Secondary schools and clubs want to teach self-driving with the phones that pupils already own. They need a small teaching car kit: the phone watches the road and decides, and the car obeys. It must behave like a road car, driven at the rear and steered at the front with true car geometry, because that geometry is part of the lesson. It must also notice obstacles on all four sides and tell coloured floor fields apart.

It runs indoors on tables, mats and hard floors. Pupils plug and unplug the sensors every lesson, so a plug in the wrong place must do no harm. Teachers swap damaged units with hand tools. The phone holder should also come off and fit a camera tripod, for recording training pictures. By hand, the phone can be turned from upright to level.

The maker is a small workshop for educational robots. It has no budget for moulds, and two people do all the assembly.

| Item | Target or limit |
|---|---|
| Volume | 300 cars a year |
| Cost, without phone | 150 euros at most |
| Storage box, phone upright, cables fitted | 320 long, 200 wide, 280 mm high |
| Mass with phone | 1.1 kg at most |
| Phones | 67 to 80 mm wide, up to 220 g; reference 157 x 75 x 8 mm; USB-C |
| Camera height, phone upright | at least 180 mm |
| Tripod thread | 1/4-20 UNC |
| Turning radius, middle of rear axle | 400 mm at most |
| Speed on the flat | at least 0.6 m/s |
| Driving time per charge | 2 h at an average 4 W |
| Push at the phone's top | 5 N, any direction |
| Set down hard | three times its weight on one axle |
| Collision | wall at full speed, no damage |

## Design

**What lessons do to the car**

I size everything at the 1.1 kg limit, a weight of 10.8 N. Set down hard on one axle, each wheel takes 3 x 10.8 / 2 = 16 N. At 0.68 m/s the car brings 0.5 x 1.1 x 0.68² = 0.25 J to a wall. A 5 N push at the top of the phone acts far above the wheels, so the phone's support needs the most care.

**A flat deck with the phone between the axles**

The chassis is one flat plate, 222.5 mm long, of 3 mm acrylic. A printed tray could replace it, but would occupy a printer for hours where a laser needs minutes. The plate narrows behind the front axle because the tyres swing in there. They clear it by less than 3 mm at full lock.

Standing straight on the deck at 49 mm, the reference phone would have its lowest lens at 49 + 120 = 169 mm, which is too low. A mast lifts the phone by 47 mm, which puts that lens at 216 mm and leaves room for the charging plug. A phone at the nose would see as well, but would meet every wall first. I put it 71 mm behind the front axle, near the middle of the 156 mm wheelbase.

**One motor for two wheels**

Two rear motors would let the wheels turn at different speeds. They cost a second motor and driver, and a stalled one adds 0.9 A x 6.6 V = 5.9 W to the battery's load. I use one double-shaft gearmotor without a differential. Rolling needs about 0.03 x 10.8 N x 32.5 mm = 0.011 N m, against 0.02 rated and 0.08 stalled.

The price is tyre scrub: in the tightest turn each rear wheel slips by about 57 / 325 = 18%. I estimate 0.035 N m there, above the rating, so long circles at full lock will heat the motor. The controller cuts a stalled motor after 0.5 s, and must also limit such circles, to a time still to be found from the motor's heating.

The track is 114 mm, so a wheel carried only by the motor's own plastic shaft would load it 48 mm outside the gearbox. Aluminium extensions run in 608 bearings close to the wheels instead. A printed carrier holds both bearings and the gearbox in one line.

**Steering that shows its geometry**

Swinging the whole front axle is simpler, but teaches the wrong geometry. Each wheel gets its own knuckle, whose arm aims at the middle of the rear axle: 20 x 35 / 156 = 4.5 mm inboard. A track rod joins the arms, and a drag link from the servo moves the right one. With 37 degrees at the servo, the inner wheel turns about 28 degrees and the outer 24.

A standard servo with its horn is 46 mm tall. Hung under the plate, it would nearly touch the floor. It stands on its head through a window, so its horn comes down to the links' level.

If both front tyres skid instead of rolling, they ask 0.8 x 5.4 N x 22 mm = 0.095 N m at the kingpins, or about 0.07 at the servo. It gives 0.28 rated and 0.85 stalled. A 10 N knock on one wheel asks about 0.17, hence metal gears and this size.

At full lock the horn's lever shrinks to 9.8 mm, so a stalled servo puts 0.85 / 0.0098 = 87 N in the drag link. The links are 3 mm acetal, turning on brass bushes, so their screws can be tight without binding them.

**Holding the phone by finger force**

A spring clip is quicker, but its force changes with the phone's width. I use an M5 lead screw, which locks itself, and two 4 mm guide rods. One jaw moves 15 mm each way, for phones of about 60 to 89 mm. At 0.8 mm a turn, going from a 67 mm phone to an 80 mm one takes 16 turns.

An M6 knob draws the clamp against the mast through a rubber ring. Finger torque of 0.3 N m gives about 0.3 / (0.2 x 0.006) = 250 N. At a friction of 0.5 and a mean radius of 7.25 mm, that holds 0.9 N m, or 7 N at the phone's top; what is left once the rubber relaxes must be measured.

The mast's blade is 3.4 mm thick and 34 wide. At the swivel hole, 5 N gives 5 x 128 / 53 = 12 MPa. Ribs deepen it below.

**Looking round and down**

Four ultrasonic modules are cheap and ignore a wall's colour. The side ones hang under the plate; the end ones stand behind a bumper lip. A colour sensor looks down from 29 mm, where it should see fields but not thin lines; telling them apart in bright rooms is to be tested, as are the sonars' blind corners.

**One cell and eight sockets**

One 18650 cell holds 3.7 x 3.2 = 11.8 Wh, against 8 Wh needed. Two cells in series would need balancing and a dearer charger. Step-up converters feed motor, servo and sensors.

Eight USB-A sockets take pupils' handling, and all carry fused 5.1 V, so a plug in the wrong one gets the right voltage. That crossed signals do no harm either must be shown on the circuit. The board stands on 35 mm posts: a plug in the third socket passes less than 4 mm over the rear tyre, and 30 mm posts would let it touch. Sensor cables go round the plate's edges, four of the five in ties; the motor's leads drop through a 9 mm hole that passes their plug.

**Three hundred cars without moulds**

- Plate and links are laser-cut; link eyes are reamed.
- Brackets, sonar frames, housings, posts, beam and carrier are printed in PETG. Each lies so that its layers suit its load or its overhangs.
- Knuckles, mast, clamp and knobs are sintered PA12, which needs no supports in their crossing bores.
- Stub axles and lead screw are turned in stainless steel, rear axles in aluminium, bushes in brass.
- Pads and swivel ring are cut from one rubber sheet.
- Wheels, servo, gearmotor, sensor modules, bearings and fasteners are bought.

**Assembly and repair**

Posts, servo, horn and drag link go on the plate first. The front axle is built as a unit and screwed under it, with the horn's screw reached through the beam; then comes the track rod. The rear drive follows, held by four screws. Sonars, mast, clamp, controller and cables come next, and the rear wheels are pushed on last. A failed sonar is replaced with its holder, because it is glued in. The other units are screwed on, or pushed on like the wheels; a teacher must still try each swap with hand tools.

**Check against the brief**

- Volume: no piece of ours needs a mould, but the printing and assembly hours for 300 cars must still be worked out.
- Cost: not costed; parts and hours must be priced against the 150 euros. One motor, one cell, bought wheels and no moulds serve it.
- Box: met without the outriggers; 279.5 long, about 175 wide over the cable loops, 253 high. Folded, the outriggers must stay within the box's 200 mm width.
- Mass: not shown; by estimate, without the outriggers that the push calls for, 850 g for the car and 1070 with a 220 g phone. I allow up to 950 for the car until one is weighed, but that would make 1170 and miss: with its outriggers it must stay within 1100 - 220 = 880 g, so they may add 30 g, or other pieces must lose weight.
- Phones: width met, about 60 to 89 mm; grip on a 220 g phone to be tested.
- Camera: met, 216 mm upright against 180. Turned level by hand, the lenses sit much lower.
- Tripod: met, by an insert in the fixed jaw.
- Turning radius: about 325 mm by geometry; to be tested, because the solid rear axle pushes the car wide.
- Speed: 200 rpm gives 0.68 m/s unloaded; rolling takes 0.011 / 0.08 = 14% of it, which leaves 0.59, a miss against 0.6. The motor needs more voltage or a faster gear, then a test on the floor.
- Driving time: 11.8 / 4 = 2.95 h on paper; to be tested. Charging the phone as well cuts it to about 1.8 h.
- Push: missed if the car stands free, because it tips sideways at 2 to 3 N, and fore or aft at about 3 N. Before release it needs fold-out outriggers, not yet in the model, that stay clear of the sonars' view and put the edge of its footing at least 1.1 x 5 x 253 / 10.2 = 136 mm from its centre of gravity in every direction, diagonals too; the extra tenth is for a car not yet weighed. With the car held, to be tested, above all the pads' grip fore and aft.
- Setting down: to be tested. The front stubs see 14 MPa and the rear axles 12 MPa at their clip grooves.
- Collision: to be tested. The sonar cans stand only 2 mm behind the lip and may touch the wall; if so, the lip must reach further.

Other weak spots: the mast may sway at about 13 Hz and blur pictures; its blade must be thicker if trial pictures show it. With the jaw wide open, its knob passes the mast's foot by 0.5 mm, and must get thinner if it rubs. The kingpin screws' tips hang lowest, 9 mm above the floor.

design.py (build123d, millimetres) builds the pieces and their assembly, and ends with product, the parts list, where each made piece names the folder of its shop programs. Its other words: bodies: what moves as one, the first standing still; joins: how the copies of a body hold; joints: a tree, each at 0 in the pose drawn; after: joints that move first; holds_by: the pair that keeps a setting, or hand, or load; stops: copies that meet at the end of a range; loops: pins that close a linkage; couples: gears, screws, belts and cables; rolls: how it runs on the floor; cables: drawn only; order: each copy with the way it comes from, and how far; show: about six seconds of the product at work; comes_out: pulls right out; along: threaded on before the wire is fixed; yearly: how many are made in a year; spec: the ratings, loads, sizes and flows of such a product; drives: what moves each axis; tools: tool points with their payload. Part 1 of 3:

FILE: design.py
"""AI vision robot car kit: a smartphone-guided teaching car with rear drive and Ackermann steering.
x runs from the front axle to the rear, y to the car's right, z up from the floor."""
import math

from build123d import *


LEFT, RIGHT = SIDES = (-1, 1)
UP, DOWN, FORE, AFT = (0, 0, 1), (0, 0, -1), (-1, 0, 0), (1, 0, 0)
ON = (Align.CENTER, Align.CENTER, Align.MIN)
UNDER = (Align.CENTER, Align.CENTER, Align.MAX)

# Fasteners
M3_HOLE = 3.4
INSERT_D, INSERT_L = 4, 4  # M3 heat-set insert
INSERT_ROOM = 7.5  # depth for the screw's tip
LEAD_IN, CHAMFER = 0.4, 0.3
PRESS = 0.08  # interference of press fits in plastic
JOURNAL_PLAY = 0.01  # axles slide into their bearings, so that nothing is pressed through the balls
POINT = 0.3  # of a 118 degree drill, in diameters
PAN_HEADS = {2: (4, 1.6), 3: (5.6, 2.4)}  # ISO 7045: diameter, height
COLLAR_D, COLLAR_T = 7.5, 0.7  # collars of screws and nuts, which spread their load on acrylic
NUT_H, NUT_PLAY = 4.6, 0.2  # flanged M3 lock nut; across the flats of a nut's pocket

# Wheels: the 65 mm five-spoke wheel that is sold for TT gearmotors
WHEELBASE, TRACK = 156, 114
TYRE_D, TYRE_W, TYRE_WALL, TYRE_SHOULDER = 65, 26, 2.6, 5
SIPES, SIPE_W, SIPE_SLANT, TREAD_DEPTH = 48, 0.7, 22, 0.6
TREAD_GROOVES = (-6.5, -2.2, 2.2, 6.5)
RIM_D, BEAD_D, BARREL_BORE = 51, 48.6, 44.6
FLANGE_T, BEAD_W = 1.5, 2.2
SPOKES, SPOKE_ROOT, SPOKE_TIP, SPOKE_WEB_R = 5, 9.6, 5, 10.8
SPOKE_BACK, SPOKE_FACE = 9, 11.5  # from the wheel's middle
DIMPLE_D, DIMPLE_R = 2.2, 14.6
HUB_RECESS_D, HUB_RING_D, HUB_D, HUB_FLOOR = 17.4, 14, 9, 7
HUB_END, HUB_SEAT, SOCKET_END = -2.5, (-0.5, 5.6), 9.1
SHAFT_D, SHAFT_FLATS, FLATS_L = 5.4, 3.7, 8.5  # TT gearmotor shaft, which the wheels' bores take
HUB_GRIP = 0.02  # interference: a wheel goes on and off with 60 to 90 N
DRAFT, ROOT_R, HUB_WALL = 1, 0.5, 1.5
FRONT_PHASE, REAR_PHASE = 84, 278  # the first spoke, from +x toward +z
AXLE_Z = TYRE_D / 2
HUB_Y = TRACK / 2 + HUB_END

# Chassis plate
PLATE_T, DECK = 3, 49
BELLY = DECK - PLATE_T
NOSE, TAIL = -25, 197.5
PLATE_OUTLINE = [(NOSE, 25, 2), (-19, 25, 5), (0, 47, 8.5), (19, 26, 5), (40, 30.5, 15), (60, 48, 15),
                 (119, 48, 6), (126, 41, 6), (182, 41, 12), (TAIL, 32, 4)]  # x, half width, corner radius
SERVO_WINDOW_R = 2.3
LEAD_HOLE, LEAD_HOLE_D = (90, 10), 9  # passes the motor's plug

# Standard servo, on its head
SERVO_X = 1.5
SERVO_L, SERVO_W, SERVO_AXIS = 40.4, 20, 10.1
SERVO_UP, SERVO_DOWN, SERVO_FLOOR = 10, 27.7, 7.2
EARS_L, EAR_T, EAR_PITCH, EAR_HOLE = 54.5, 2.5, (49.5, 10), 4.2
SERVO_COLLAR_D, SERVO_COLLAR_H = 13, 1.6
SPLINE_D, SPLINE_TEETH, SPLINE_H = 5.9, 25, 3.8
CASE_SCREW_PITCH, CASE_SCREW_SEAT = (35.4, 15), 1.8
GROMMET_L, GROMMET_DROP = 5, 4.6
SERVO_MID = SERVO_AXIS - SERVO_L / 2
SERVO_Z = DECK + EAR_T
SPLINE_TOP = SERVO_UP + SERVO_COLLAR_H + SPLINE_H
HORN_R, HORN_T, HORN_WEB, HORN_H = 15, 3, 2.6, 5.9
HORN_Z = SERVO_Z - SPLINE_TOP - HORN_WEB

# Steering
KINGPIN_Y = 35
STEER_LOCK = (-37, 37)  # at the servo
BEAM_W, BEAM_ARM_T, BEAM_BAR_T, BEAM_TIP = 14, 3, 4, 7
BEAM_POST_Y, BEAM_POST_W = 19, 8
FORK_GAP, DRIVER_HOLE_D = 20, 6.4
SLEEVE_D, SLEEVE_BORE, SLEEVE_L, SLEEVE_SEAT_D = 5, 3.2, 25, 5.2  # M3 spacer
KINGPIN_BORE = 5.1  # drilled after printing
KNUCKLE_BOSS_D, KNUCKLE_BARREL_D, KNUCKLE_BACK, KNUCKLE_PLAY = 12, 15, 6.5, 0.25
FRONT_BEARING = (4, 5.6, 9, 4)  # 684: bore, inner ring, outside, width
BEARING_GAP, STUB_COLLAR = 2, 1
STUB_TAP = (2, 5.5, 1.6, 7)  # M2: diameter, thread, core, drilled
ARM_X, ARM_W = 20, 8
LINK_T, LINK_W, LINK_EYE_D, LINK_BORE = 3, 6, 10, 4.6
BUSH_D, BUSH_BORE, BUSH_L, BUSH_FLANGE_D, BUSH_FLANGE_T = 4.5, 3.1, 3.3, 7, 0.7
BUSH_H = BUSH_L + BUSH_FLANGE_T
ARM_TOP, ARM_T = HORN_Z - BUSH_H, 5.4
ARM_BOTTOM = ARM_TOP - ARM_T
DRAG_Z, TRACK_ROD_Z = HORN_Z - BUSH_L / 2, ARM_BOTTOM - BUSH_H + BUSH_L / 2  # the links' middles
ARM_IN = ARM_X * KINGPIN_Y / WHEELBASE  # Ackermann: each arm aims at the middle of the rear axle
ARM_Y = KINGPIN_Y - ARM_IN
HORN_PIN = SERVO_X + HORN_R
DRAG_L = math.hypot(ARM_X - HORN_PIN, ARM_Y)
FORK_TOP = BELLY - BEAM_ARM_T
FORK_BOTTOM = FORK_TOP - FORK_GAP
KNUCKLE_REACH = HUB_Y - STUB_COLLAR - KINGPIN_Y
BEARING_SPAN = 2 * FRONT_BEARING[3] + BEARING_GAP
STUB_L = BEARING_SPAN + 0.3  # the end screw seats on the stub, not on the bearings

# TT gearmotor and rear axle
GEARBOX_W, GEARBOX_T, GEARBOX_ENDS = 22.5, 18.8, (-26.3, 11.3)
NECK_END, NECK_T, MOTOR_END, MOTOR_D, MOTOR_T = -36, 17.4, -51, 20.2, 15.1
GEARBOX_HOLE_X, GEARBOX_HOLE_PITCH, PEG_X, LUG_X = -20.5, 17.5, -11, 14.3
HOOK_X, TAB_X, TAB_Y = -32, -48.5, 6
GEARBOX_SEAM, GEARBOX_SCREWS, END_CAP_L = 3, (-23.5, 10.5), 4.5  # seam from the middle; x and pitch of the case's screws
SHAFT_OUT = 9
REAR_BEARING = (8, 12.5, 22, 7)  # 608
HANGER_W, HANGER_Y, HANGER_LIP = 29, 41, 2
CARRIER_T, BRIDGE_T, CHEEK_T = 6.5, 2, 6.2
CARRIER_PITCH = (18, 44)
KEEPER_AT, KEEPER_D, KEEPER_L, KEEPER_PILOT = (10.2, 9.2), 2.9, 6.5, 2.3  # the screw whose collar keeps a bearing in its hanger
AXLE_HEAD_D = 12
SOCKET_PLAY, SOCKET_R, SOCKET_L, SOCKET_MOUTH = 0.06, 1, 8.5, 6.6  # on the TT shaft and its flats
AXLE_DRILL, AXLE_DRILL_L = 3.5, 9
AXLE_Y = GEARBOX_T / 2 + 1
BEARING_Y = HANGER_Y - REAR_BEARING[3]
REAR_CLIP = (6, 12, 0.7)  # DIN 6799: groove, outside, thickness

# Sonars
SONAR_L, SONAR_W, PCB_T = 45, 20, 1.6
CAN_D, CAN_H, CAN_PITCH, CAN_MOUTH, GAUZE_D = 16, 12, 26, 12.6, 10.4
CAN_BORE = CAN_D + 0.4
HEADER_Y, HEADER_H, PIN_PITCH = -8.4, 2.5, 2.54
ADAPTER_W, ADAPTER_L, ADAPTER_SOCKET_Y = 20, 18.5, 9.6  # from its header
ADAPTER_EDGE = 2.2  # below its header
SIDE_X, SIDE_Y, SIDE_SONAR_Z = 92, 47, 28
HOUSING_L, HOUSING_H, HOUSING_R = 51, 32, 6
HOUSING_DEEP, HOUSING_WALL, HOUSING_FACE, HOUSING_ROOF = 14.5, 2, 3, 7
HOUSING_SCREW_IN = 5.5
BRACKET_W, BRACKET_WALL, BRACKET_FLANGE_L, BRACKET_FLANGE_T = 50.6, 2.4, 17, 3
BRACKET_SCREW, BRACKET_GAP_W = (-10, 17), 22
WINDOW, WINDOW_DROP = (20, 8), 13  # low in the wall, where a knock on the bumper bends it least
GUSSET_L, GUSSET_H, GUSSET_Y, GUSSET_PLAY = 13, 19, 11.4, 0.25  # under the plate
TRAY_L, TRAY_DROP, TRAY_H, TRAY_FLOOR, TRAY_WALL = 22.5, 25, 11, 2.5, 2
FRAME_W, FRAME_T, FRAME_FACE, FRAME_TOP = 46, 7.3, 24, 11.5
FOOT_T, FOOT_START, LIP_END = 6, 5, 28.5
THUMB_X, THUMB_L, THUMB_HOLE, FRAME_NUT = 11, 10, 4.5, (7, 3.2)  # ISO 4032 M4: across flats, height
END_SONAR_Z, CAN_PROUD = -3, 2.5
END_SONAR_X = FRAME_FACE + CAN_PROUD - CAN_H

# JST PH side-entry socket and plug
PH_PITCH, PH_BACK, PH_MOUTH, PH_H, PH_DEEP, PH_HEAD = 2, 1.35, 6.25, 4.8, 5, 2

# Floor sensor
FLOOR_X, FLOOR_L, FLOOR_W, FLOOR_SPACER = 54, 29, 34, 3
FLOOR_HEADER_X, FLOOR_SOCKET_X = -12, 8.3  # from the board's middle
COLOUR_W, COLOUR_DROP, COLOUR_PINS = 20.3, 10, 7
FLOOR_Z = BELLY - FLOOR_SPACER

# Mast and clamp
MAST_X, MAST_W, BLADE_T, SWIVEL_Z = 48.7, 34, 3.4, 125
MAST_FOOT_L, MAST_FOOT_T, MAST_RIB_T = 33.5, 6.5, 2.5
MAST_RIB = [(-BLADE_T, 64.5), (-6.3, 37), (-12.4, 13), (-11.4, 4.5), (-4, 0)]
MAST_WEB_T = 6.5  # between the ribs the blade follows their outline up to this thickness
MAST_SLOT_TOP, MAST_SLOT_W, MAST_SLOT_DEEP = 56, 6.4, 0.8  # a blind groove
MAST_HOLE_X, MAST_HOLE_D = 21.5, 5
MAST_SCREW = (64, 12)
SWIVEL_HOLE, SWIVEL_BOLT_L, SWIVEL_NUT, SWIVEL_NUT_X = 6.4, 12, (10, 3), 3  # ISO 4035 M6: across flats, height
RING_D, RING_BORE, RING_PLAY, RING_SQUEEZE, BOSS_GAP = 18.5, 10.5, 0.6, 0.15, 0.3  # rubber friction ring in the clamp's boss
RUBBER_T, ENGRAVED = 1.5, 0.3  # sheet for the ring and the pads
SWIVEL_KNOB_D, SWIVEL_KNOB_T, SWIVEL_KNOB_FLOOR = 22, 8.4, 2.6
CLAMP_BOSS_D, CLAMP_BOSS_L, CLAMP_BAR_T, CLAMP_H, JAW_L, JAW_T = 21, 5.3, 12.6, 32, 28.5, 8
PHONE_H, PHONE_W, PHONE_T, PHONE_Z = 157, 75, 8, 96
PHONE_X = MAST_X + CLAMP_BOSS_L + CLAMP_BAR_T + PHONE_T / 2
PAD_L, PAD_H, PAD_RIBS, PAD_GROOVE_W, PAD_SQUEEZE, PAD_X = 14.5, 28, 10, 1, 0.3, 25.3
PAD_PITCH = PAD_H / PAD_RIBS
JAW_Y = PHONE_W / 2 + RUBBER_T - PAD_SQUEEZE
PHONE_OUT = 20  # rearward, clear of the jaws
JAW_TRAVEL = 15  # each way: phones of 60 to 90
JAW_HEEL = 3  # deepens the rods' seats
LEAD_X, LEAD_D, LEAD_PITCH, LEAD_SLOT_W = 10.7, 5, 0.8, 8
LEAD_CLIP, STOP_CLIP = (4, 9, 0.7), (3.2, 7, 0.6)  # DIN 6799
LEAD_NUT_D, LEAD_NUT_MOUTH, LEAD_NUT_L, LEAD_NUT_SUNK = 6.4, 7.4, 8, 3  # M5 heat-set insert: its hole, and the way in for its 7.1 knurl
LEAD_COLLAR_D, LEAD_COLLAR_T, LEAD_KNURL_L = 8, 1, 4.5
LEAD_TIP, CENTRE_D = 2.2, 2
CLIP_PLAY, LEAD_PLAY = 0.1, 0.3
LEAD_CLIP_AT = JAW_T + JAW_HEEL + LEAD_PLAY  # from the jaw's outer face
BAR_END = LEAD_CLIP_AT + LEAD_CLIP[2] + JAW_TRAVEL - JAW_Y - JAW_T
STOP_CLIP_AT = BAR_END + LEAD_NUT_SUNK + LEAD_NUT_L + JAW_TRAVEL + JAW_Y + JAW_T
LEAD_L, THREAD_START = STOP_CLIP_AT + STOP_CLIP[2] + LEAD_TIP, JAW_T + JAW_HEEL + LEAD_NUT_SUNK
ROD_D, ROD_L, ROD_Z, ROD_SEAT, ROD_GUIDE, ROD_PLAY = 4, 60, 10.5, 9.5, 20, 0.4
ROD_START = JAW_T + JAW_HEEL - ROD_SEAT
JAW_KNOB_D, JAW_KNOB_T = 15, 6  # it swings over the mast's foot with the jaw wide open
TRIPOD_X, TRIPOD_D, TRIPOD_L = 21, 8.5, 6  # 1/4-20 UNC tripod insert
TRIPOD_HOLE, TRIPOD_RIM = 8, 1.5  # the heat-set insert's hole, which its knurl melts into, and the mouth that takes its rim
JAW_MARK_D = 9  # round recess in the fixed jaw, in line with the lead screw
USB_C = (8.25, 2.4, 6.65)  # width, thickness, length in the phone
USB_C_TONGUE, USB_C_LATCH = (0.7, 6.7, 4.5), 4.2

# Controller
BOARD_X, BOARD_L, BOARD_W = 149, 90, 86
POST_H, POST_FLATS, POST_X, POST_PITCH = 35, 7, 149.5, (48, 70)
BOARD_Z = DECK + POST_H
PORT_XS = (116, 138, 162, 182)
PORT_Y, PORT_DROP = 43.5, 7.5  # the mouths; their axis below the board
PORT_L, PORT_W, PORT_H, PORT_SHEET = 19.4, 5.7, 13.2, 0.3  # upright USB-A receptacle
PORT_LEGS, PORT_LEG_X, PORT_PIN_1 = (11.65, 18.65), 2.72, 12.38  # from the mouth
USB_A = (4.5, 12, 12)  # plug shell: thickness, width, length
GRIP, GRIP_GAP, RELIEF_L = (8, 16, 19), 1, 4
PLUGGED = [(0, LEFT), (1, LEFT), (3, LEFT), (0, RIGHT), (1, RIGHT), (3, RIGHT)]  # port, side
CELL_D, CELL_L, CELL_Y, CELL_DROP = 18.4, 65, -11.5, 10.5  # 18650
HOLDER_L, HOLDER_W, HOLDER_H, HOLDER_SIDE, HOLDER_POCKET = 77, 20.6, 13.8, 7, 69
HOLDER_PEGS = [(-36.1, 8, 2.4), (-27.6, -8, 3.45), (27.6, 8, 3.45)]  # Keystone 1042P: x, y, hole
KEY_RIB_L, KEY_RIB_W, KEY_RIB_PITCH = 2.8, 2, 10  # beside the plus contact
MOTOR_SOCKET = (110.5, 10)
TERMINAL_AT, TERMINAL, TERMINAL_WAYS, TERMINAL_PITCH = (148, 28), (9, 4.4, 5), 4, 2  # for the phone's lead

# Cables
SERVO_CABLE_D, SENSOR_CABLE_D, WIRE_D, MOTOR_SLEEVE_D, PHONE_SLEEVE_D = 4.4, 3.6, 1.2, 3, 4.2
BUNDLE_D = 8.6

POSTS = [(POST_X + i * POST_PITCH[0] / 2, s * POST_PITCH[1] / 2) for i in (-1, 1) for s in SIDES]
SERVO_SCREWS = [(SERVO_X - SERVO_MID + i * EAR_PITCH[0] / 2, s * EAR_PITCH[1] / 2) for i in (-1, 1) for s in SIDES]
KINGPINS = [(0, s * KINGPIN_Y) for s in SIDES]
BEAM_SCREWS = [(0, s * BEAM_POST_Y) for s in SIDES]
MAST_SCREWS = [(MAST_SCREW[0], s * MAST_SCREW[1]) for s in SIDES]
HOUSING_SCREWS = [(SIDE_X + i * CAN_PITCH / 2, s * (SIDE_Y - HOUSING_SCREW_IN)) for s in SIDES for i in (-1, 1)]
CARRIER_SCREWS = [(WHEELBASE + i * CARRIER_PITCH[0] / 2, s * CARRIER_PITCH[1] / 2) for i in (-1, 1) for s in SIDES]
BRACKET_SCREWS = [(x, s * BRACKET_SCREW[1]) for x in (NOSE - BRACKET_SCREW[0], TAIL + BRACKET_SCREW[0]) for s in SIDES]


def place(origin, z_dir=UP, x_dir=None):
    return Location(Plane(origin, x_dir=x_dir or (AFT if abs(z_dir[0]) < 0.9 else (0, 1, 0)), z_dir=z_dir))


def insert_pocket(d=INSERT_D, length=INSERT_L, tip=M3_HOLE, room=INSERT_ROOM):
    """The seat of a heat-set insert below z = 0, with its lead-in and room for the screw's tip."""
    with BuildPart() as pocket:
        Cylinder(d / 2, length, align=UNDER)
        Cylinder(tip / 2, room, align=UNDER)
        Cone(d / 2, d / 2 + 0.3, 0.3, align=UNDER)
    return pocket.part


def nut_pocket(flats, depth):
    """A hexagon below z = 0, its corners along x."""
    with BuildPart() as pocket:
        with BuildSketch():
            RegularPolygon((flats + NUT_PLAY) / 2, 6, major_radius=False)
        extrude(amount=-depth)
    return pocket.part


# ---------------------------------------------------------------- chassis and wheels

def make_chassis_plate():
    corners = PLATE_OUTLINE + [(x, -y, r) for x, y, r in reversed(PLATE_OUTLINE)]
    with BuildPart() as plate:
        with BuildSketch() as outline:
            Polygon(*[c[:2] for c in reversed(corners)], align=None)
            for x, y, r in corners:
                fillet(outline.vertices().sort_by_distance((x, y, 0))[0], r)
            with Locations((SERVO_X - SERVO_MID, 0)):
                RectangleRounded(SERVO_L + 0.6, SERVO_W + 0.6, SERVO_WINDOW_R, mode=Mode.SUBTRACT)
            with Locations(*POSTS, *SERVO_SCREWS, *KINGPINS, *BEAM_SCREWS, *MAST_SCREWS, *HOUSING_SCREWS, *CARRIER_SCREWS, *BRACKET_SCREWS):
                Circle(M3_HOLE / 2, mode=Mode.SUBTRACT)
            with Locations(LEAD_HOLE):
                Circle(LEAD_HOLE_D / 2, mode=Mode.SUBTRACT)
        extrude(amount=PLATE_T)
    return plate.part


def make_rim():
    half, lean = TYRE_W / 2, math.tan(math.radians(DRAFT))
    lip, seat, bore = RIM_D / 2, BEAD_D / 2, BARREL_BORE / 2
    bead_out, bead_in = half - FLANGE_T, half - FLANGE_T - BEAD_W
    grooves = [(lip, half), (lip, bead_out), (seat, bead_out), (seat, bead_in), (lip, bead_in), (lip, bead_in - FLANGE_T), (seat, bead_in - FLANGE_T)]
    with BuildPart() as rim:
        with BuildSketch(Plane.XY.offset(SPOKE_BACK)) as star:
            Circle(SPOKE_WEB_R)
            with PolarLocations(0, SPOKES):
                Polygon((8, -SPOKE_ROOT / 2 - 0.4), (bore + 0.6, -SPOKE_TIP / 2), (bore + 0.6, SPOKE_TIP / 2), (8, SPOKE_ROOT / 2 + 0.4), align=None)
            fillet([v for v in star.vertices() if math.hypot(v.X, v.Y) < DIMPLE_R], 2)
        extrude(amount=SPOKE_FACE - SPOKE_BACK, taper=2 * DRAFT)
        with BuildSketch(Plane.XZ) as barrel:  # with two bead grooves
            Polygon((bore, SPOKE_BACK), (bore + lean * (half + SPOKE_BACK) / 2 + 0.1, -half), *[(r, -z) for r, z in grooves], *reversed(grooves),
                    (bore + 0.7, half), (bore + 0.1, SPOKE_FACE + 0.3), align=None)
            fillet([v for v in barrel.vertices() if abs(v.X - seat) < 0.01], ROOT_R)
        revolve(axis=Axis.Z)
        with BuildSketch(Plane.XZ) as hub:  # cup and boss
            Polygon((0, HUB_END), (HUB_D / 2 - 0.2, HUB_END), (HUB_D / 2, HUB_FLOOR - HUB_WALL), (HUB_RECESS_D / 2 + 1.3, HUB_FLOOR - HUB_WALL),
                    (HUB_RECESS_D / 2 + 1.7, SPOKE_BACK), (0, SPOKE_BACK), align=None)
            fillet([v for v in hub.vertices() if abs(v.Y - HUB_FLOOR + HUB_WALL) < 0.01], ROOT_R)
        revolve(axis=Axis.Z)
        with BuildSketch(Plane.XZ):  # recess round the domed cap
            with BuildLine():
                dome = ThreePointArc((0, SPOKE_FACE - 0.8), (HUB_D / 4, SPOKE_FACE - 0.95), (HUB_D / 2 - 0.2, SPOKE_FACE - 1.4))
                Polyline(dome @ 1, (HUB_D / 2, HUB_FLOOR + 0.7), (HUB_RING_D / 2, HUB_FLOOR + 0.7), (HUB_RING_D / 2 + 0.1, HUB_FLOOR),
                         (HUB_RECESS_D / 2 - 0.3, HUB_FLOOR), (HUB_RECESS_D / 2, SPOKE_FACE), (HUB_RECESS_D / 2, half), (0, half), dome @ 0)
            make_face()
        revolve(axis=Axis.Z, mode=Mode.SUBTRACT)
        with Locations((0, 0, SPOKE_FACE - 0.5)), PolarLocations(DIMPLE_R, SPOKES):
            Cone(DIMPLE_D / 2 - 0.3, DIMPLE_D / 2, 0.5, align=ON, mode=Mode.SUBTRACT)
        with Locations((0, 0, HUB_FLOOR + 0.7)), PolarLocations(HUB_RING_D / 2 - 0.9, 4, start_angle=15):
            Cone(0.6, 0.4, 0.5, align=ON)  # pips
        with BuildSketch(Plane.XY.offset(HUB_SEAT[0])) as seat:  # bore for a TT gearmotor shaft: a straight seat between drafted ends
            Circle((SHAFT_D - HUB_GRIP) / 2)
            Rectangle(SHAFT_FLATS - HUB_GRIP, SHAFT_D, mode=Mode.INTERSECT)
        extrude(seat.sketch, amount=HUB_SEAT[1] - HUB_SEAT[0], mode=Mode.SUBTRACT)
        extrude(seat.sketch, amount=HUB_SEAT[0] - HUB_END, dir=DOWN, taper=-DRAFT, mode=Mode.SUBTRACT)
        extrude(seat.sketch.moved(Pos(0, 0, HUB_SEAT[1] - HUB_SEAT[0])), amount=SOCKET_END - HUB_SEAT[1], taper=DRAFT, mode=Mode.SUBTRACT)
        chamfer(rim.faces().filter_by(Plane.XY).sort_by_distance((0, 0, HUB_END))[0].inner_wires()[0].edges(), 0.3)
    return rim.part


def make_tyre():
    half, crown = TYRE_W / 2, TYRE_D / 2
    bead_out, bead_in = half - FLANGE_T - 0.05, half - FLANGE_T - BEAD_W + 0.05
    wall = [(RIM_D / 2 + 0.05, half - 0.5), (RIM_D / 2 + 0.05, bead_out), (BEAD_D / 2, bead_out), (BEAD_D / 2, bead_in),
            (RIM_D / 2, bead_in), (crown - TYRE_SHOULDER, half - TYRE_WALL)]
    with BuildPart() as tyre:
        with BuildSketch(Plane.XZ):
            with BuildLine():
                shoulder = RadiusArc((crown, half - TYRE_SHOULDER), (crown - TYRE_SHOULDER, half), -TYRE_SHOULDER)
                inside = RadiusArc(wall[-1], (crown - TYRE_WALL, half - TYRE_SHOULDER), TYRE_SHOULDER - TYRE_WALL)
                Polyline(shoulder @ 1, *wall)
                Polyline(inside @ 1, (crown - TYRE_WALL, 0), (crown, 0), shoulder @ 0)
            make_face()
            mirror(about=Plane.XZ)
            with Locations(*[(crown, z) for z in TREAD_GROOVES]):
                Rectangle(2 * TREAD_DEPTH, SIPE_W + 0.2, mode=Mode.SUBTRACT)
        revolve(axis=Axis.Z)
        with BuildPart(mode=Mode.PRIVATE) as sipe:  # from the middle rib over the shoulder
            with BuildSketch(Plane.XZ):
                with Locations((crown - TYRE_SHOULDER, half - TYRE_SHOULDER)):
                    Circle(TYRE_SHOULDER + 1)
                    Circle(TYRE_SHOULDER - TREAD_DEPTH + 0.2, mode=Mode.SUBTRACT)
                Rectangle(2 * crown + 4, TYRE_W - 2 * TYRE_SHOULDER, mode=Mode.SUBTRACT)
                Rectangle(2 * crown - 3.6, 2 * TYRE_W, mode=Mode.SUBTRACT)
                with Locations((crown - TREAD_DEPTH + 0.2, TREAD_GROOVES[2])):
                    Rectangle(TREAD_DEPTH + 0.8, half - TYRE_SHOULDER - TREAD_GROOVES[2], align=(Align.MIN, Align.MIN))
            extrude(amount=4, both=True)
            with Locations(Location((crown, 0, half - TYRE_SHOULDER), (SIPE_SLANT, 0, 0))):
                Box(TYRE_W, SIPE_W, TYRE_W, mode=Mode.INTERSECT)
        with PolarLocations(0, SIPES):
            add([sipe.part, sipe.part.mirror(Plane.XY)], mode=Mode.SUBTRACT)
    return tyre.part


# ---------------------------------------------------------------- steering

def make_axle_beam():
    """Two forks for the knuckles, tied under the servo; its posts stop the inner wheel at 30 degrees. Origin on the front axle."""
    top, bottom, tip = BELLY - AXLE_Z, FORK_BOTTOM - BEAM_BAR_T - AXLE_Z, KINGPIN_Y + BEAM_TIP
    with BuildPart() as beam:
        with BuildSketch(Plane.YZ):
            with Locations((0, (top + bottom) / 2)):
                Rectangle(2 * tip, top - bottom)
            with Locations((0, bottom + BEAM_BAR_T + FORK_GAP)):
                RectangleRounded(2 * BEAM_POST_Y - BEAM_POST_W, 2 * FORK_GAP, 5, mode=Mode.SUBTRACT)
            with Locations(*[(s * (BEAM_POST_Y + BEAM_POST_W / 2 + tip / 2), bottom + BEAM_BAR_T + FORK_GAP / 2) for s in SIDES]):
                RectangleRounded(tip, FORK_GAP, 1.5, mode=Mode.SUBTRACT)
        extrude(amount=BEAM_W / 2, both=True)
        chamfer([e for e in beam.edges().filter_by(Axis.Z) if abs(e.center().Y) > tip - 0.01], 4)
        mouths = [e for e in beam.edges().filter_by(Axis.X) if abs(e.center().Y) > tip - 0.01 and bottom + 1 < e.center().Z < top - 1]
        chamfer(mouths, 0.8)
        with Locations(*[(x, y, top) for x, y in KINGPINS]):  # each sleeve drops through the upper arm onto a seat in the lower
            CounterBoreHole(M3_HOLE / 2, SLEEVE_SEAT_D / 2, SLEEVE_L)
        with Locations(*[(x, y, z) for x, y in KINGPINS for z in (top, FORK_BOTTOM - AXLE_Z)]):
            Cone(SLEEVE_SEAT_D / 2, SLEEVE_SEAT_D / 2 + LEAD_IN, LEAD_IN, align=UNDER, mode=Mode.SUBTRACT)
        with Locations((SERVO_X, 0)):
            Hole(DRIVER_HOLE_D / 2)  # passes the horn's screw and its driver
        with Locations(*[(x, y, top) for x, y in BEAM_SCREWS]):
            add(insert_pocket(), mode=Mode.SUBTRACT)
    return beam.part


def make_right_knuckle():
    """Origin where the kingpin crosses the stub axle."""
    seat, width = (FRONT_BEARING[2] - PRESS) / 2, FRONT_BEARING[3]
    back, inner = -KNUCKLE_BACK, KNUCKLE_REACH - BEARING_SPAN
    with BuildPart() as knuckle:
        with Locations((0, 0, FORK_BOTTOM + KNUCKLE_PLAY - AXLE_Z)):
            Cylinder(KNUCKLE_BOSS_D / 2, FORK_GAP - 2 * KNUCKLE_PLAY, align=ON)
        chamfer(knuckle.edges().filter_by(GeomType.CIRCLE), 0.8)
        with BuildSketch(Plane.XZ.offset(-back)):
            Circle(KNUCKLE_BARREL_D / 2)
        extrude(amount=back - KNUCKLE_REACH)
        with BuildSketch(Plane.XY.offset(ARM_BOTTOM - AXLE_Z)):
            SlotCenterPoint((ARM_X / 2 + 1, -ARM_IN * (0.5 + 1 / ARM_X)), (ARM_X, -ARM_IN), ARM_W)
        extrude(amount=ARM_T)
        with BuildSketch():  # way in for the inner bearing, two seats and the shoulder between them
            Polygon((0, back), (seat + 0.3, back), (seat + 0.3, inner - 0.6), (seat, inner), (seat, inner + width), (seat - 0.8, inner + width),
                    (seat - 0.8, KNUCKLE_REACH - width), (seat, KNUCKLE_REACH - width), (seat, KNUCKLE_REACH - LEAD_IN),
                    (seat + LEAD_IN, KNUCKLE_REACH), (0, KNUCKLE_REACH), align=None)
        revolve(axis=Axis.Y, mode=Mode.SUBTRACT)
        with Locations((0, 0, FORK_TOP - KNUCKLE_PLAY - AXLE_Z)):
            CounterSinkHole(KINGPIN_BORE / 2, KINGPIN_BORE / 2 + LEAD_IN, counter_sink_angle=90)
        with Locations((ARM_X, -ARM_IN)):
            Hole(M3_HOLE / 2)  # its play sets the toe
    return knuckle.part


def make_left_knuckle():
    with BuildPart() as knuckle:
        add(make_right_knuckle())
        mirror(about=Plane.XZ, mode=Mode.REPLACE)
    return knuckle.part


def make_kingpin_sleeve():
    with BuildPart() as sleeve:
        Cylinder(SLEEVE_D / 2, SLEEVE_L, align=ON)
        Hole(SLEEVE_BORE / 2)
        chamfer(sleeve.edges().filter_by(GeomType.CIRCLE), 0.2)
    return sleeve.part


def wheel_flats(start):
    """What is milled away to leave the two flats of a TT wheel shaft."""
    with BuildPart() as flats:
        with Locations(*[(s * (SHAFT_FLATS + SHAFT_D) / 2, 0, start) for s in SIDES]):
            Box(SHAFT_D, 2 * SHAFT_D, FLATS_L, align=ON)
    return flats.part


def tapped_hole(d, thread, core, depth):
    """A blind tapped hole below z = 0, with the drill's point."""
    with BuildPart() as hole:
        with BuildSketch(Plane.XZ):
            Polygon((0, 0), (0, -depth - POINT * core), (core / 2, -depth), (core / 2, -thread), (d / 2, -thread), (d / 2, 0), align=None)
        revolve(axis=Axis.Z)
    return hole.part


def make_stub_axle():
    """Origin at the shoulder that bears on the outer bearing."""
    journal, end = (FRONT_BEARING[0] - JOURNAL_PLAY) / 2, STUB_COLLAR + FLATS_L
    with BuildPart() as stub:
        with BuildSketch(Plane.XZ):
            Polygon((0, -STUB_L), (journal - CHAMFER, -STUB_L), (journal, CHAMFER - STUB_L), (journal, 0), (SHAFT_D / 2, 0),
                    (SHAFT_D / 2, end - LEAD_IN), (SHAFT_D / 2 - LEAD_IN, end), (0, end), align=None)
        revolve(axis=Axis.Z)
        add(wheel_flats(STUB_COLLAR), mode=Mode.SUBTRACT)
        with Locations(place((0, 0, -STUB_L), DOWN)):
            add(tapped_hole(*STUB_TAP), mode=Mode.SUBTRACT)
    return stub.part


def link(length):
    with BuildPart() as bar:
        with BuildSketch() as outline:
            Rectangle(length, LINK_W)
            with GridLocations(length, 0, 2, 1):
                Circle(LINK_EYE_D / 2)
            fillet([v for v in outline.vertices() if abs(abs(v.Y) - LINK_W / 2) < 0.01], 4)
            with GridLocations(length, 0, 2, 1):
                Circle(LINK_BORE / 2, mode=Mode.SUBTRACT)
        extrude(amount=LINK_T)
    return bar.part


def make_track_rod():
    return link(2 * ARM_Y)


def make_drag_link():
    return link(DRAG_L)


def make_link_bush():
    """Origin on the small end, which bears only on metal: horn, screw head or nut. On a nylon arm it stands on its flange."""
    with BuildPart() as bush:
        Cylinder(BUSH_D / 2, BUSH_L, align=ON)
        chamfer(bush.edges().sort_by(Axis.Z)[0], CHAMFER)
        with Locations((0, 0, BUSH_L)):
            Cylinder(BUSH_FLANGE_D / 2, BUSH_FLANGE_T, align=ON)
        Hole(BUSH_BORE / 2)
    return bush.part


def spline_section(play=0.0):
    with BuildSketch() as section:
        Polygon(*[((SPLINE_D / 2 - 0.25 * (k % 2) + play) * math.cos(k * math.pi / SPLINE_TEETH),
                   (SPLINE_D / 2 - 0.25 * (k % 2) + play) * math.sin(k * math.pi / SPLINE_TEETH)) for k in range(2 * SPLINE_TEETH)], align=None)
    return section.sketch


def make_servo_case():
    """Origin on the output's axis, under the ears; the lead leaves at +x."""
    with BuildPart() as case:
        with Locations((SERVO_MID, 0, -SERVO_DOWN)):
            Box(SERVO_L, SERVO_W, SERVO_UP + SERVO_DOWN, align=ON)
        fillet(case.edges().filter_by(Axis.Z), 1.6)
        fillet(case.faces().sort_by(Axis.Z)[0].edges(), 0.6)
        for z in (SERVO_FLOOR - SERVO_DOWN, -2):  # seams between floor, middle and lid
            with BuildSketch(Plane.XY.offset(z)):
                with Locations((SERVO_MID, 0)):
                    Rectangle(SERVO_L + 1, SERVO_W + 1)
                    RectangleRounded(SERVO_L - 0.4, SERVO_W - 0.4, 1.4, mode=Mode.SUBTRACT)
            extrude(amount=0.25, mode=Mode.SUBTRACT)
        with BuildSketch():
            with Locations((SERVO_MID, 0)):
                RectangleRounded(EARS_L, SERVO_W - 1.6, 1.6)
                with GridLocations(*EAR_PITCH, 2, 2):
                    Circle(EAR_HOLE / 2, mode=Mode.SUBTRACT)
        extrude(amount=EAR_T)
        with BuildSketch(Plane.XY.offset(SERVO_UP)):
            Circle(SERVO_COLLAR_D / 2)
            with Locations((-7, 0)):
                Circle(4.5)
        extrude(amount=SERVO_COLLAR_H)
        with Locations((0, 0, SERVO_UP + SERVO_COLLAR_H)):
            Hole(SPLINE_D / 2 + 0.05, 6)
        with Locations((SERVO_MID, 0, -SERVO_DOWN)):
            with GridLocations(*CASE_SCREW_PITCH, 2, 2):
                Cylinder(2.8, CASE_SCREW_SEAT, align=ON, mode=Mode.SUBTRACT)
                Cylinder(1, 10, align=ON, mode=Mode.SUBTRACT)
            with Locations((-12, 0), (8, 0), (12, 0)):
                Cylinder(1.6, 0.3, align=ON, mode=Mode.SUBTRACT)  # ejector marks
        with BuildSketch(Plane.YZ.offset(SERVO_AXIS)):  # rubber grommet
            with Locations((0, GROMMET_DROP - SERVO_DOWN)):
                RectangleRounded(5.4, 5.2, 1.2)
        extrude(amount=GROMMET_L)
    return case.part


def make_servo_case_screw():
    with BuildPart() as screw:
        Cylinder(1.9, 1.4, align=ON)
        fillet(screw.edges().sort_by(Axis.Z)[-1], 0.7)
        with Locations((0, 0, 1.4)), PolarLocations(0, 2, angular_range=180):
            Box(2, 0.5, 0.8, align=UNDER, mode=Mode.SUBTRACT)
        Cylinder(1, 8, align=UNDER)
    return screw.part


def make_servo_output():
    with BuildPart() as output:
        with Locations((0, 0, SERVO_UP + SERVO_COLLAR_H - 6)):
            Cylinder(SPLINE_D / 2, 6.3, align=ON)
        extrude(Plane.XY.offset(SPLINE_TOP) * spline_section(), amount=0.3 - SPLINE_H)
        with Locations((0, 0, SPLINE_TOP)):
            Hole(1.5, 7)
    return output.part


def make_servo_horn():
    """25-tooth aluminium horn."""
    with BuildPart() as horn:
        with BuildSketch():
            SlotCenterPoint((HORN_R / 2, 0), (HORN_R, 0), 7.5)
        extrude(amount=HORN_T)
        Cylinder(4.6, HORN_H, align=ON)
        extrude(Plane.XY.offset(HORN_WEB).rotated((0, 0, 180)) * spline_section(0.02), amount=HORN_H, mode=Mode.SUBTRACT)
        Hole(1.6)
        with Locations((HORN_R, 0)):
            Hole(1.5)
    return horn.part


# ---------------------------------------------------------------- rear drive

def make_gearbox():
    """TT gearbox; origin in the middle of its shaft, which lies along z; the motor is at -x."""
    with BuildPart() as box:
        with Locations((sum(GEARBOX_ENDS) / 2, 0)):
            Box(GEARBOX_ENDS[1] - GEARBOX_ENDS[0], GEARBOX_W, GEARBOX_T)
        fillet(box.edges().filter_by(Axis.Z).group_by(Axis.X)[-1], 5)
        chamfer(box.faces().sort_by(Axis.Z)[-1].edges() + box.faces().sort_by(Axis.Z)[0].edges(), 0.4)
        with BuildSketch(Plane.YZ.offset(GEARBOX_ENDS[0])):  # neck round the motor
            Circle(GEARBOX_W / 2 - 0.05)
            Rectangle(GEARBOX_W, NECK_T, mode=Mode.INTERSECT)
            Circle(MOTOR_D / 2, mode=Mode.SUBTRACT)
            with GridLocations(0, (NECK_T + MOTOR_T) / 2, 1, 2):
                Rectangle(14, (NECK_T - MOTOR_T) / 2)
        extrude(amount=NECK_END - GEARBOX_ENDS[0])
        with Locations(*[(HOOK_X, 0, s * (NECK_T / 2 + 0.7)) for s in SIDES]):
            Box(2, 3, 1.6)  # hooks for the strap
        with BuildSketch():
            SlotCenterPoint((LUG_X - 1, 0), (LUG_X, 0), 5.4)
        extrude(amount=1.5, both=True)
        with Locations((PEG_X, 0, -GEARBOX_T / 2)):
            Cylinder(2, 2, align=UNDER)
        with Locations((LUG_X, 0), *[(GEARBOX_HOLE_X, s * GEARBOX_HOLE_PITCH / 2) for s in SIDES]):
            Hole(1.6)
        Hole(SHAFT_D / 2 + 0.05)
        with BuildSketch(Plane.XY.offset(GEARBOX_SEAM)):  # seam between the case's halves
            with Locations((GEARBOX_ENDS[0], 0)):
                Rectangle(2 * GEARBOX_W, 2 * GEARBOX_W, align=(Align.MIN, Align.CENTER))
            with Locations((GEARBOX_ENDS[1] - 0.2, 0)):
                RectangleRounded(2 * GEARBOX_W, GEARBOX_W - 0.4, 4.8, align=(Align.MAX, Align.CENTER), mode=Mode.SUBTRACT)
        extrude(amount=0.25, mode=Mode.SUBTRACT)
        with Locations(*[place((GEARBOX_SCREWS[0], s * GEARBOX_SCREWS[1] / 2, -GEARBOX_T / 2), DOWN) for s in SIDES]):  # two sunk cross-head screws
            Hole(1.8, 0.6)
            with PolarLocations(0, 2, angular_range=180):
                Box(2, 0.5, 1.4, align=UNDER, mode=Mode.SUBTRACT)
    return box.part


def make_motor_can():
    with BuildPart() as motor:
        with BuildSketch(Plane.YZ.offset(GEARBOX_ENDS[0])) as section:
            Circle(MOTOR_D / 2)
            Rectangle(MOTOR_D, MOTOR_T, mode=Mode.INTERSECT)
        extrude(amount=MOTOR_END - GEARBOX_ENDS[0])
        with BuildSketch(Plane.YZ.offset(MOTOR_END + END_CAP_L)):  # seam of the end cap
            Circle(MOTOR_D)
            add(offset(section.sketch_local, -0.2, mode=Mode.PRIVATE), mode=Mode.SUBTRACT)
        extrude(amount=0.25, mode=Mode.SUBTRACT)
        with BuildSketch(Plane.YZ.offset(MOTOR_END)):
            Circle(4.5)
        extrude(amount=-1.5)
        with Locations(*[(TAB_X, s * TAB_Y, -MOTOR_T / 2) for s in SIDES]):
            Box(0.4, 2, 2.5, align=UNDER)  # solder tabs
    return motor.part


def make_motor_strap():
    start, end = MOTOR_END - 1.5, HOOK_X + 3
    with BuildPart() as strap:
        with Locations(((start - 0.8 + end) / 2, 0)):
            Box(end - start + 0.8, 5.4, NECK_T + 1.6)
        with Locations(((start + end) / 2, 0)):
            Box(end - start, 5.4, NECK_T, mode=Mode.SUBTRACT)
        with Locations((HOOK_X, 0)):
            Box(2, 3.2, 2 * NECK_T, mode=Mode.SUBTRACT)
    return strap.part


def make_gearmotor_shaft():
    with BuildPart() as shaft:
        Cylinder(SHAFT_D / 2, GEARBOX_T + 2 * SHAFT_OUT)
        with GridLocations(SHAFT_FLATS + SHAFT_D, 0, 2, 1), Locations(*[(0, 0, s * (GEARBOX_T + SHAFT_OUT) / 2) for s in SIDES]):
            Box(SHAFT_D, SHAFT_D, SHAFT_OUT, mode=Mode.SUBTRACT)
    return shaft.part


def make_motor_capacitor():
    """100 nF disc with its legs on the motor's tabs."""
    with BuildPart() as capacitor:
        with Locations((4, 0)):
            Cylinder(2.5, 1.4)
        with BuildSketch():
            for s in SIDES:
                SlotCenterPoint((1.8, s * (TAB_Y + 1) / 2), (3.2, s), 0.5)
                with Locations((0.45, s * TAB_Y)):
                    Rectangle(0.5, 1.6)
        extrude(amount=0.25, both=True)
    return capacitor.part


def make_motor_carrier():
    """Two bearing hangers and the gearmotor's cheek; origin in the middle of the rear axle."""
    top, seat, box_side = BELLY - AXLE_Z, (REAR_BEARING[2] - PRESS) / 2, GEARBOX_T / 2
    with BuildPart() as carrier:
        with Locations((0, 0, top)):
            Box(HANGER_W, 2 * HANGER_Y, CARRIER_T, align=UNDER)
        with Locations((0, -1.5, top - BRIDGE_T)):
            Box(HANGER_W, GEARBOX_T + 3.2, CARRIER_T, align=UNDER, mode=Mode.SUBTRACT)  # room for the gearbox
        for s in SIDES:
            with BuildSketch(Plane.XZ.offset(s * HANGER_Y)):
                Circle(HANGER_W / 2)
                Rectangle(HANGER_W, 2 * HANGER_W, align=(Align.CENTER, Align.MIN), mode=Mode.SUBTRACT)
                Rectangle(HANGER_W, top, align=(Align.CENTER, Align.MIN))
            extrude(amount=-s * (REAR_BEARING[3] + HANGER_LIP))
        with BuildSketch(Plane.XZ.offset(-box_side)) as cheek:
            with Locations((GEARBOX_HOLE_X - 4.5, 0)):
                Rectangle(PEG_X - GEARBOX_HOLE_X + 8.5, 2 * top, align=(Align.MIN, Align.CENTER))
            fillet(cheek.vertices().group_by(Axis.Y)[0], 3)
        extrude(amount=-CHEEK_T)
        with Locations(*[place((0, s * HANGER_Y, 0), (0, s, 0)) for s in SIDES]):
            CounterBoreHole(seat - 2, seat, REAR_BEARING[3], REAR_BEARING[3] + HANGER_LIP)
            Cone(seat, seat + LEAD_IN, LEAD_IN, align=UNDER, mode=Mode.SUBTRACT)
        for s in SIDES:  # both bores get a 45 degree roof for the printer
            for radius, depth in ((seat, REAR_BEARING[3]), (seat - 2, REAR_BEARING[3] + HANGER_LIP)):
                with BuildSketch(Plane.XZ.offset(s * HANGER_Y)):
                    with Locations((0, -radius / math.sqrt(2))):
                        Trapezoid(radius * math.sqrt(2), radius * (1 - 1 / math.sqrt(2)) + 0.5, 45, rotation=180, align=(Align.CENTER, Align.MIN))
                extrude(amount=-s * depth, mode=Mode.SUBTRACT)
        with Locations(*[place((KEEPER_AT[0], s * HANGER_Y, KEEPER_AT[1]), (0, s, 0)) for s in SIDES]):
            Hole(KEEPER_PILOT / 2, KEEPER_L + 1)
        with Locations(place((PEG_X, box_side, 0), (0, -1, 0))):
            Hole(2.2, 2.6)
        with Locations(*[place((GEARBOX_HOLE_X, box_side + CHEEK_T, s * GEARBOX_HOLE_PITCH / 2), (0, 1, 0)) for s in SIDES]):
            add(insert_pocket(), mode=Mode.SUBTRACT)
        with Locations(*[(x - WHEELBASE, y, top) for x, y in CARRIER_SCREWS]):
            add(insert_pocket(), mode=Mode.SUBTRACT)
    return carrier.part


def make_rear_axle():
    """Origin at the end that takes the gearmotor's shaft."""
    head, journal = AXLE_HEAD_D / 2, (REAR_BEARING[0] - JOURNAL_PLAY) / 2
    shoulder, groove, hub = BEARING_Y - AXLE_Y, HANGER_Y - AXLE_Y, HUB_Y - AXLE_Y
    with BuildPart() as axle:
        with BuildSketch(Plane.XZ):
            Polygon((0, 0), (head - LEAD_IN, 0), (head, LEAD_IN), (head, shoulder - LEAD_IN), (head - LEAD_IN, shoulder), (journal, shoulder),
                    (journal, groove), (REAR_CLIP[0] / 2, groove), (REAR_CLIP[0] / 2, groove + REAR_CLIP[2] + CLIP_PLAY), (journal, groove + REAR_CLIP[2] + CLIP_PLAY),
                    (journal, hub - LEAD_IN), (journal - LEAD_IN, hub), (SHAFT_D / 2, hub), (SHAFT_D / 2, hub + FLATS_L - LEAD_IN),
                    (SHAFT_D / 2 - LEAD_IN, hub + FLATS_L), (0, hub + FLATS_L), align=None)
        revolve(axis=Axis.Z)
        add(wheel_flats(hub), mode=Mode.SUBTRACT)
        with BuildSketch():  # socket for the TT shaft, which drives by both its flats
            RectangleRounded(SHAFT_FLATS + SOCKET_PLAY, SHAFT_D + SOCKET_PLAY, SOCKET_R)
        extrude(amount=SOCKET_L, mode=Mode.SUBTRACT)
        with BuildSketch(Plane.XZ):  # its lead-in and pilot hole
            mouth, core = SOCKET_MOUTH / 2, AXLE_DRILL / 2
            Polygon((0, 0), (mouth, 0), (core, mouth - core), (core, AXLE_DRILL_L), (0, AXLE_DRILL_L + POINT * AXLE_DRILL), align=None)
        revolve(axis=Axis.Z, mode=Mode.SUBTRACT)
    return axle.part


# ---------------------------------------------------------------- sensors

def make_side_housing():
    """Origin in the face, between the cans; z points out of the car, y up."""
    top = BELLY - SIDE_SONAR_Z
    with BuildPart() as housing:
        with BuildSketch() as face:
            with Locations((0, top - HOUSING_H / 2)):
                Rectangle(HOUSING_L, HOUSING_H)
            fillet(face.vertices().group_by(Axis.Y)[0], HOUSING_R)
        extrude(amount=-HOUSING_DEEP)
        chamfer(housing.faces().sort_by(Axis.Z)[-1].edges(), 0.4)
        with BuildSketch(Plane.XY.offset(-HOUSING_FACE)) as room:
            with Locations((0, top - HOUSING_ROOF)):
                Rectangle(HOUSING_L - 2 * HOUSING_WALL, HOUSING_H - HOUSING_ROOF - HOUSING_WALL, align=(Align.CENTER, Align.MAX))
            fillet(room.vertices().group_by(Axis.Y)[0], HOUSING_R - HOUSING_WALL)
        extrude(amount=-HOUSING_DEEP, mode=Mode.SUBTRACT)
        with Locations((0, 0, -HOUSING_FACE)), GridLocations(SONAR_L + 1, 0, 2, 1):
            Box(3, 8, CAN_H - HOUSING_FACE, align=UNDER)  # the sonar's board stops on these ribs
        with GridLocations(CAN_PITCH, 0, 2, 1):
            Hole(CAN_BORE / 2)
        with Locations((0, 0, -HOUSING_FACE)), GridLocations(CAN_PITCH, 0, 2, 1):
            Cone(CAN_BORE / 2 + LEAD_IN, CAN_BORE / 2, LEAD_IN, align=ON, mode=Mode.SUBTRACT)
        with Locations(*[place((s * CAN_PITCH / 2, top, -HOUSING_SCREW_IN), (0, 1, 0)) for s in SIDES]):
            add(insert_pocket(room=HOUSING_ROOF + 0.5), mode=Mode.SUBTRACT)
    return housing.part

def make_end_bracket():
    """Origin on the top edge of the plate's end; x points away from the car."""
    with BuildPart() as bracket:
        with BuildSketch(Plane.XZ):
            Polygon((-BRACKET_FLANGE_L, 0), (0.2, 0), (0.2, -TRAY_DROP), (TRAY_L, -TRAY_DROP), (TRAY_L, TRAY_H - TRAY_DROP), (0.2 + BRACKET_WALL, TRAY_H - TRAY_DROP),
                    (0.2 + BRACKET_WALL, BRACKET_FLANGE_T), (-BRACKET_FLANGE_L, BRACKET_FLANGE_T), align=None)
        extrude(amount=BRACKET_W / 2, both=True)
        with Locations((0.2 + BRACKET_WALL, 0, TRAY_FLOOR - TRAY_DROP)):
            Box(TRAY_L, BRACKET_W - 2 * TRAY_WALL, TRAY_H, align=(Align.MIN, Align.CENTER, Align.MIN), mode=Mode.SUBTRACT)
        with BuildSketch(*[Plane.XZ.offset(s * GUSSET_Y) for s in SIDES]):  # gussets prop the wall on the plate's underside
            under = -PLATE_T - GUSSET_PLAY
            Polygon((0.2, under), (1 - GUSSET_L, under), (-GUSSET_L, under - 0.6), (-GUSSET_L, under - 3), (0.2, under - GUSSET_H), align=None)
        extrude(amount=BRACKET_WALL / 2, both=True)
        with BuildSketch():  # the flange is forked round the servo's ear
            with Locations((-4 - BRACKET_FLANGE_L / 2, 0)):
                RectangleRounded(BRACKET_FLANGE_L, BRACKET_GAP_W, 1.5)
        extrude(amount=BRACKET_FLANGE_T, mode=Mode.SUBTRACT)
        with BuildSketch(Plane.YZ):  # cable window
            with Locations((0, -WINDOW_DROP)):
                RectangleRounded(*WINDOW, 3)
        extrude(amount=2 * BRACKET_WALL, mode=Mode.SUBTRACT)
        with Locations(*[(BRACKET_SCREW[0], s * BRACKET_SCREW[1]) for s in SIDES]):
            Hole(M3_HOLE / 2)
        with Locations((THUMB_X, 0)):
            Hole(THUMB_HOLE / 2)
    return bracket.part


def make_sonar_frame():
    """The end sonar's frame, on a foot that ends in the bumper lip; the same origin as its bracket."""
    floor = TRAY_FLOOR - TRAY_DROP
    with BuildPart() as frame:
        with BuildSketch(Plane.YZ.offset(FRAME_FACE)) as face:
            with Locations((0, floor)):
                Rectangle(FRAME_W, FRAME_TOP - floor, align=(Align.CENTER, Align.MIN))
            fillet(face.vertices().group_by(Axis.Y)[-1], 2)
        extrude(amount=-FRAME_T)
        with BuildSketch(Plane.YZ.offset(FRAME_FACE - FRAME_T)):  # recess in the back
            with Locations((0, END_SONAR_Z + 1.5)):
                RectangleRounded(FRAME_W - 2.8, 23, 1.5)
        extrude(amount=2.5, mode=Mode.SUBTRACT)
        with BuildSketch(Plane.XY.offset(floor)) as foot:
            with Locations((FOOT_START, 0)):
                Rectangle(LIP_END - FOOT_START, FRAME_W, align=(Align.MIN, Align.CENTER))
            fillet(foot.vertices(), 1.5)
        extrude(amount=FOOT_T)
        with Locations(*[(END_SONAR_X, s * (FRAME_W / 2 - 3), floor + FOOT_T) for s in SIDES]):
            Box(FRAME_FACE - FRAME_T - END_SONAR_X, 4, 5.5, align=(Align.MIN, Align.CENTER, Align.MIN))  # stops for the sonar's board
        with Locations(*[place((FRAME_FACE, s * CAN_PITCH / 2, END_SONAR_Z), AFT) for s in SIDES]):
            Hole(CAN_BORE / 2, FRAME_T)
        with Locations((THUMB_X, 0, floor + FOOT_T)):  # the thumb screw's nut lies in the foot
            add(nut_pocket(*FRAME_NUT), mode=Mode.SUBTRACT)
            Hole(THUMB_HOLE / 2, FOOT_T)
    return frame.part


def make_sonar_board():
    """HC-SR04 board with its chips and header; origin on the face that carries the cans."""
    with BuildPart() as board:
        Box(SONAR_L, SONAR_W, PCB_T, align=UNDER)
        with GridLocations(41, 16.6, 2, 2):
            Hole(0.9)
        with BuildSketch():
            with Locations((0, 7.3)):
                SlotOverall(10, 3.6)  # crystal
        extrude(amount=3.2)
        with Locations((-16.5, 0, -PCB_T), (0, 1, -PCB_T), (16.5, 0, -PCB_T)):
            Box(4, 9, 1.2, align=UNDER)
        with Locations((0, HEADER_Y, -PCB_T)):
            Box(4 * PIN_PITCH, 2.5, HEADER_H, align=UNDER)
            with GridLocations(PIN_PITCH, 0, 4, 1):
                Box(0.64, 0.64, HEADER_H + PCB_T + 1.2, align=UNDER)
    return board.part


def make_sonar_can():
    with BuildPart() as can:
        Cylinder(CAN_D / 2, CAN_H, align=ON)
        fillet(can.edges().sort_by(Axis.Z)[-1], 0.5)
        with Locations((0, 0, CAN_H)):
            Hole(CAN_MOUTH / 2, 4)
    return can.part


def make_sonar_cone():
    with BuildPart() as cone:
        Cylinder(CAN_MOUTH / 2, 3.3, align=ON)
        with Locations((0, 0, 3.3)):
            Hole(GAUZE_D / 2, 0.6)
    return cone.part


def make_sonar_gauze():
    with BuildPart() as gauze:
        Cylinder(GAUZE_D / 2, 0.4, align=ON)
        with Locations(*[spot for spot in GridLocations(1.2, 1.2, 8, 8) if spot.position.length < GAUZE_D / 2 - 0.5]):
            Box(0.5, 0.5, 1, mode=Mode.SUBTRACT)
    return gauze.part


def make_sonar_adapter():
    """Origin in the middle of the header's holes."""
    with BuildPart() as board:
        with BuildSketch():
            with Locations((0, ADAPTER_L / 2 - ADAPTER_EDGE)):
                RectangleRounded(ADAPTER_W, ADAPTER_L, 1)
            with GridLocations(PIN_PITCH, 0, 4, 1):
                Circle(0.5, mode=Mode.SUBTRACT)
            with Locations((0, ADAPTER_SOCKET_Y)), GridLocations(PH_PITCH, 0, 4, 1):
                Circle(0.375, mode=Mode.SUBTRACT)
        extrude(amount=PCB_T)
    return board.part


def make_floor_board():
    with BuildPart() as board:
        with BuildSketch():
            RectangleRounded(FLOOR_L, FLOOR_W, 2)
            with Locations(*[(x - FLOOR_X, y) for x, y in MAST_SCREWS]):
                Circle(1.6, mode=Mode.SUBTRACT)
            with Locations((FLOOR_HEADER_X, 0)), GridLocations(0, PIN_PITCH, 1, COLOUR_PINS):
                Circle(0.5, mode=Mode.SUBTRACT)
            with Locations((FLOOR_SOCKET_X, 0)), GridLocations(0, PH_PITCH, 1, 4):
                Circle(0.375, mode=Mode.SUBTRACT)
        extrude(amount=PCB_T)
    return board.part


def make_colour_sensor():
    """TCS34725 module on a tall header; origin at the header's foot, the sensor looks along +z."""
    with BuildPart() as module:
        Box(2.5, COLOUR_PINS * PIN_PITCH, COLOUR_DROP, align=ON)
        with Locations((0, 0, -PCB_T - 1)), GridLocations(0, PIN_PITCH, 1, COLOUR_PINS):
            Box(0.64, 0.64, COLOUR_DROP + 2 * PCB_T + 2.2, align=ON)
        with BuildSketch(Plane.XY.offset(COLOUR_DROP)):
            with Locations((COLOUR_W / 2 - 2.2, 0)):
                RectangleRounded(COLOUR_W, COLOUR_W, 2)
        extrude(amount=PCB_T - 0.4)
        with Locations(*[(COLOUR_W / 2 - 2, y, COLOUR_DROP + PCB_T - 0.4) for y in (-2, 2.5)]):
            Box(2.4, 2.4, 0.8, align=ON)  # sensor and lamp
    return module.part


def ph_socket(ways):
    """JST PH side-entry socket; origin between its pins on the board, the mouth toward +y."""
    with BuildPart() as socket:
        with Locations((0, (PH_MOUTH - PH_BACK) / 2)):
            Box(ways * PH_PITCH + 1.9, PH_MOUTH + PH_BACK, PH_H, align=ON)
        with Locations((0, PH_MOUTH - PH_DEEP / 2, PH_H / 2)):
            Box(ways * PH_PITCH + 0.7, PH_DEEP, PH_H - 1.4, mode=Mode.SUBTRACT)
            with Locations((0, 0, PH_H / 2)):
                Box(1.6, PH_DEEP, 2, mode=Mode.SUBTRACT)  # keyway
        with GridLocations(PH_PITCH, 0, ways, 1):
            Box(0.5, 0.5, PCB_T + 0.6, align=UNDER)
    return socket.part


def ph_plug(ways):
    with BuildPart() as plug:
        with Locations((0, PH_MOUTH - PH_DEEP / 2, PH_H / 2)):
            Box(ways * PH_PITCH + 0.76, PH_DEEP, PH_H - 1.4)  # tight across its width
            with Locations((0, 0, PH_H / 2 - 0.5)):
                Box(1.4, PH_DEEP, 0.6)  # key
        with Locations((0, PH_MOUTH + PH_HEAD / 2, PH_H / 2)):
            Box(ways * PH_PITCH + 1.8, PH_HEAD, PH_H - 0.4)
    return plug.part


def make_sensor_socket():
    return ph_socket(4)


def make_sensor_plug():
    return ph_plug(4)


def make_motor_socket():
    return ph_socket(2)


def make_motor_plug():
    return ph_plug(2)


# ---------------------------------------------------------------- phone mount

def make_mast():
    """Origin on the plate, under the blade's rear face."""
    axis = SWIVEL_Z - DECK
    with BuildPart() as mast:
        with BuildSketch(Plane.YZ):
            Rectangle(MAST_W, axis, align=(Align.CENTER, Align.MIN))
            with Locations((0, axis)):
                Circle(MAST_W / 2)
        extrude(amount=-BLADE_T)
        with BuildSketch():
            Rectangle(MAST_FOOT_L - MAST_W / 2, MAST_W, align=(Align.MIN, Align.CENTER))
            with Locations((MAST_FOOT_L - MAST_W / 2, 0)):
                Circle(MAST_W / 2)
        extrude(amount=MAST_FOOT_T)
        fillet(mast.edges().filter_by(Axis.Y).sort_by_distance((0, 0, MAST_FOOT_T))[0], 3)
        with BuildSketch(Plane.XZ):
            with BuildLine():
                ThreePointArc(*MAST_RIB[:3])
                ThreePointArc(*MAST_RIB[2:])
                Polyline(MAST_RIB[-1], (-BLADE_T, 0), MAST_RIB[0])
            make_face()
        extrude(amount=MAST_W / 2, both=True)
        with Locations((-MAST_WEB_T, 0, 0)):
            Box(MAST_W, MAST_W - 2 * MAST_RIB_T, axis, align=(Align.MAX, Align.CENTER, Align.MIN), mode=Mode.SUBTRACT)
        chamfer([e for e in mast.edges().filter_by(GeomType.CIRCLE) if e.center().Z > axis], 0.7)
        with BuildSketch(Plane.YZ):  # the groove runs down the blade and along the foot
            with Locations((0, (MAST_SLOT_TOP + MAST_FOOT_T + MAST_SLOT_W) / 2)):
                SlotCenterToCenter(MAST_SLOT_TOP - MAST_FOOT_T - MAST_SLOT_W, MAST_SLOT_W, rotation=90)
        extrude(amount=-MAST_SLOT_DEEP, mode=Mode.SUBTRACT)
        with BuildSketch(Plane.XY.offset(MAST_FOOT_T)):
            with Locations(((MAST_HOLE_X + MAST_SLOT_W) / 2, 0)):
                SlotCenterToCenter(MAST_HOLE_X - MAST_SLOT_W, MAST_SLOT_W)
        extrude(amount=-MAST_SLOT_DEEP, mode=Mode.SUBTRACT)
        with Locations((MAST_HOLE_X, 0)):
            Hole(MAST_HOLE_D / 2)
        with Locations(place((0, 0, axis), AFT)):
            Hole(SWIVEL_HOLE / 2)
        with Locations(*[place((x - MAST_X, y, 0), DOWN) for x, y in MAST_SCREWS]):
            add(insert_pocket(room=MAST_FOOT_T - 1.2), mode=Mode.SUBTRACT)
    return mast.part


def fluted_knob(d, height, flutes, depth):
    with BuildPart() as knob:
        Cylinder(d / 2, height, align=ON)
        fillet(knob.edges().sort_by(Axis.Z)[-1], 1)
        with PolarLocations(d / 2 + d / 7 - depth, flutes):
            Cylinder(d / 7, height, align=ON, mode=Mode.SUBTRACT)
    return knob.part
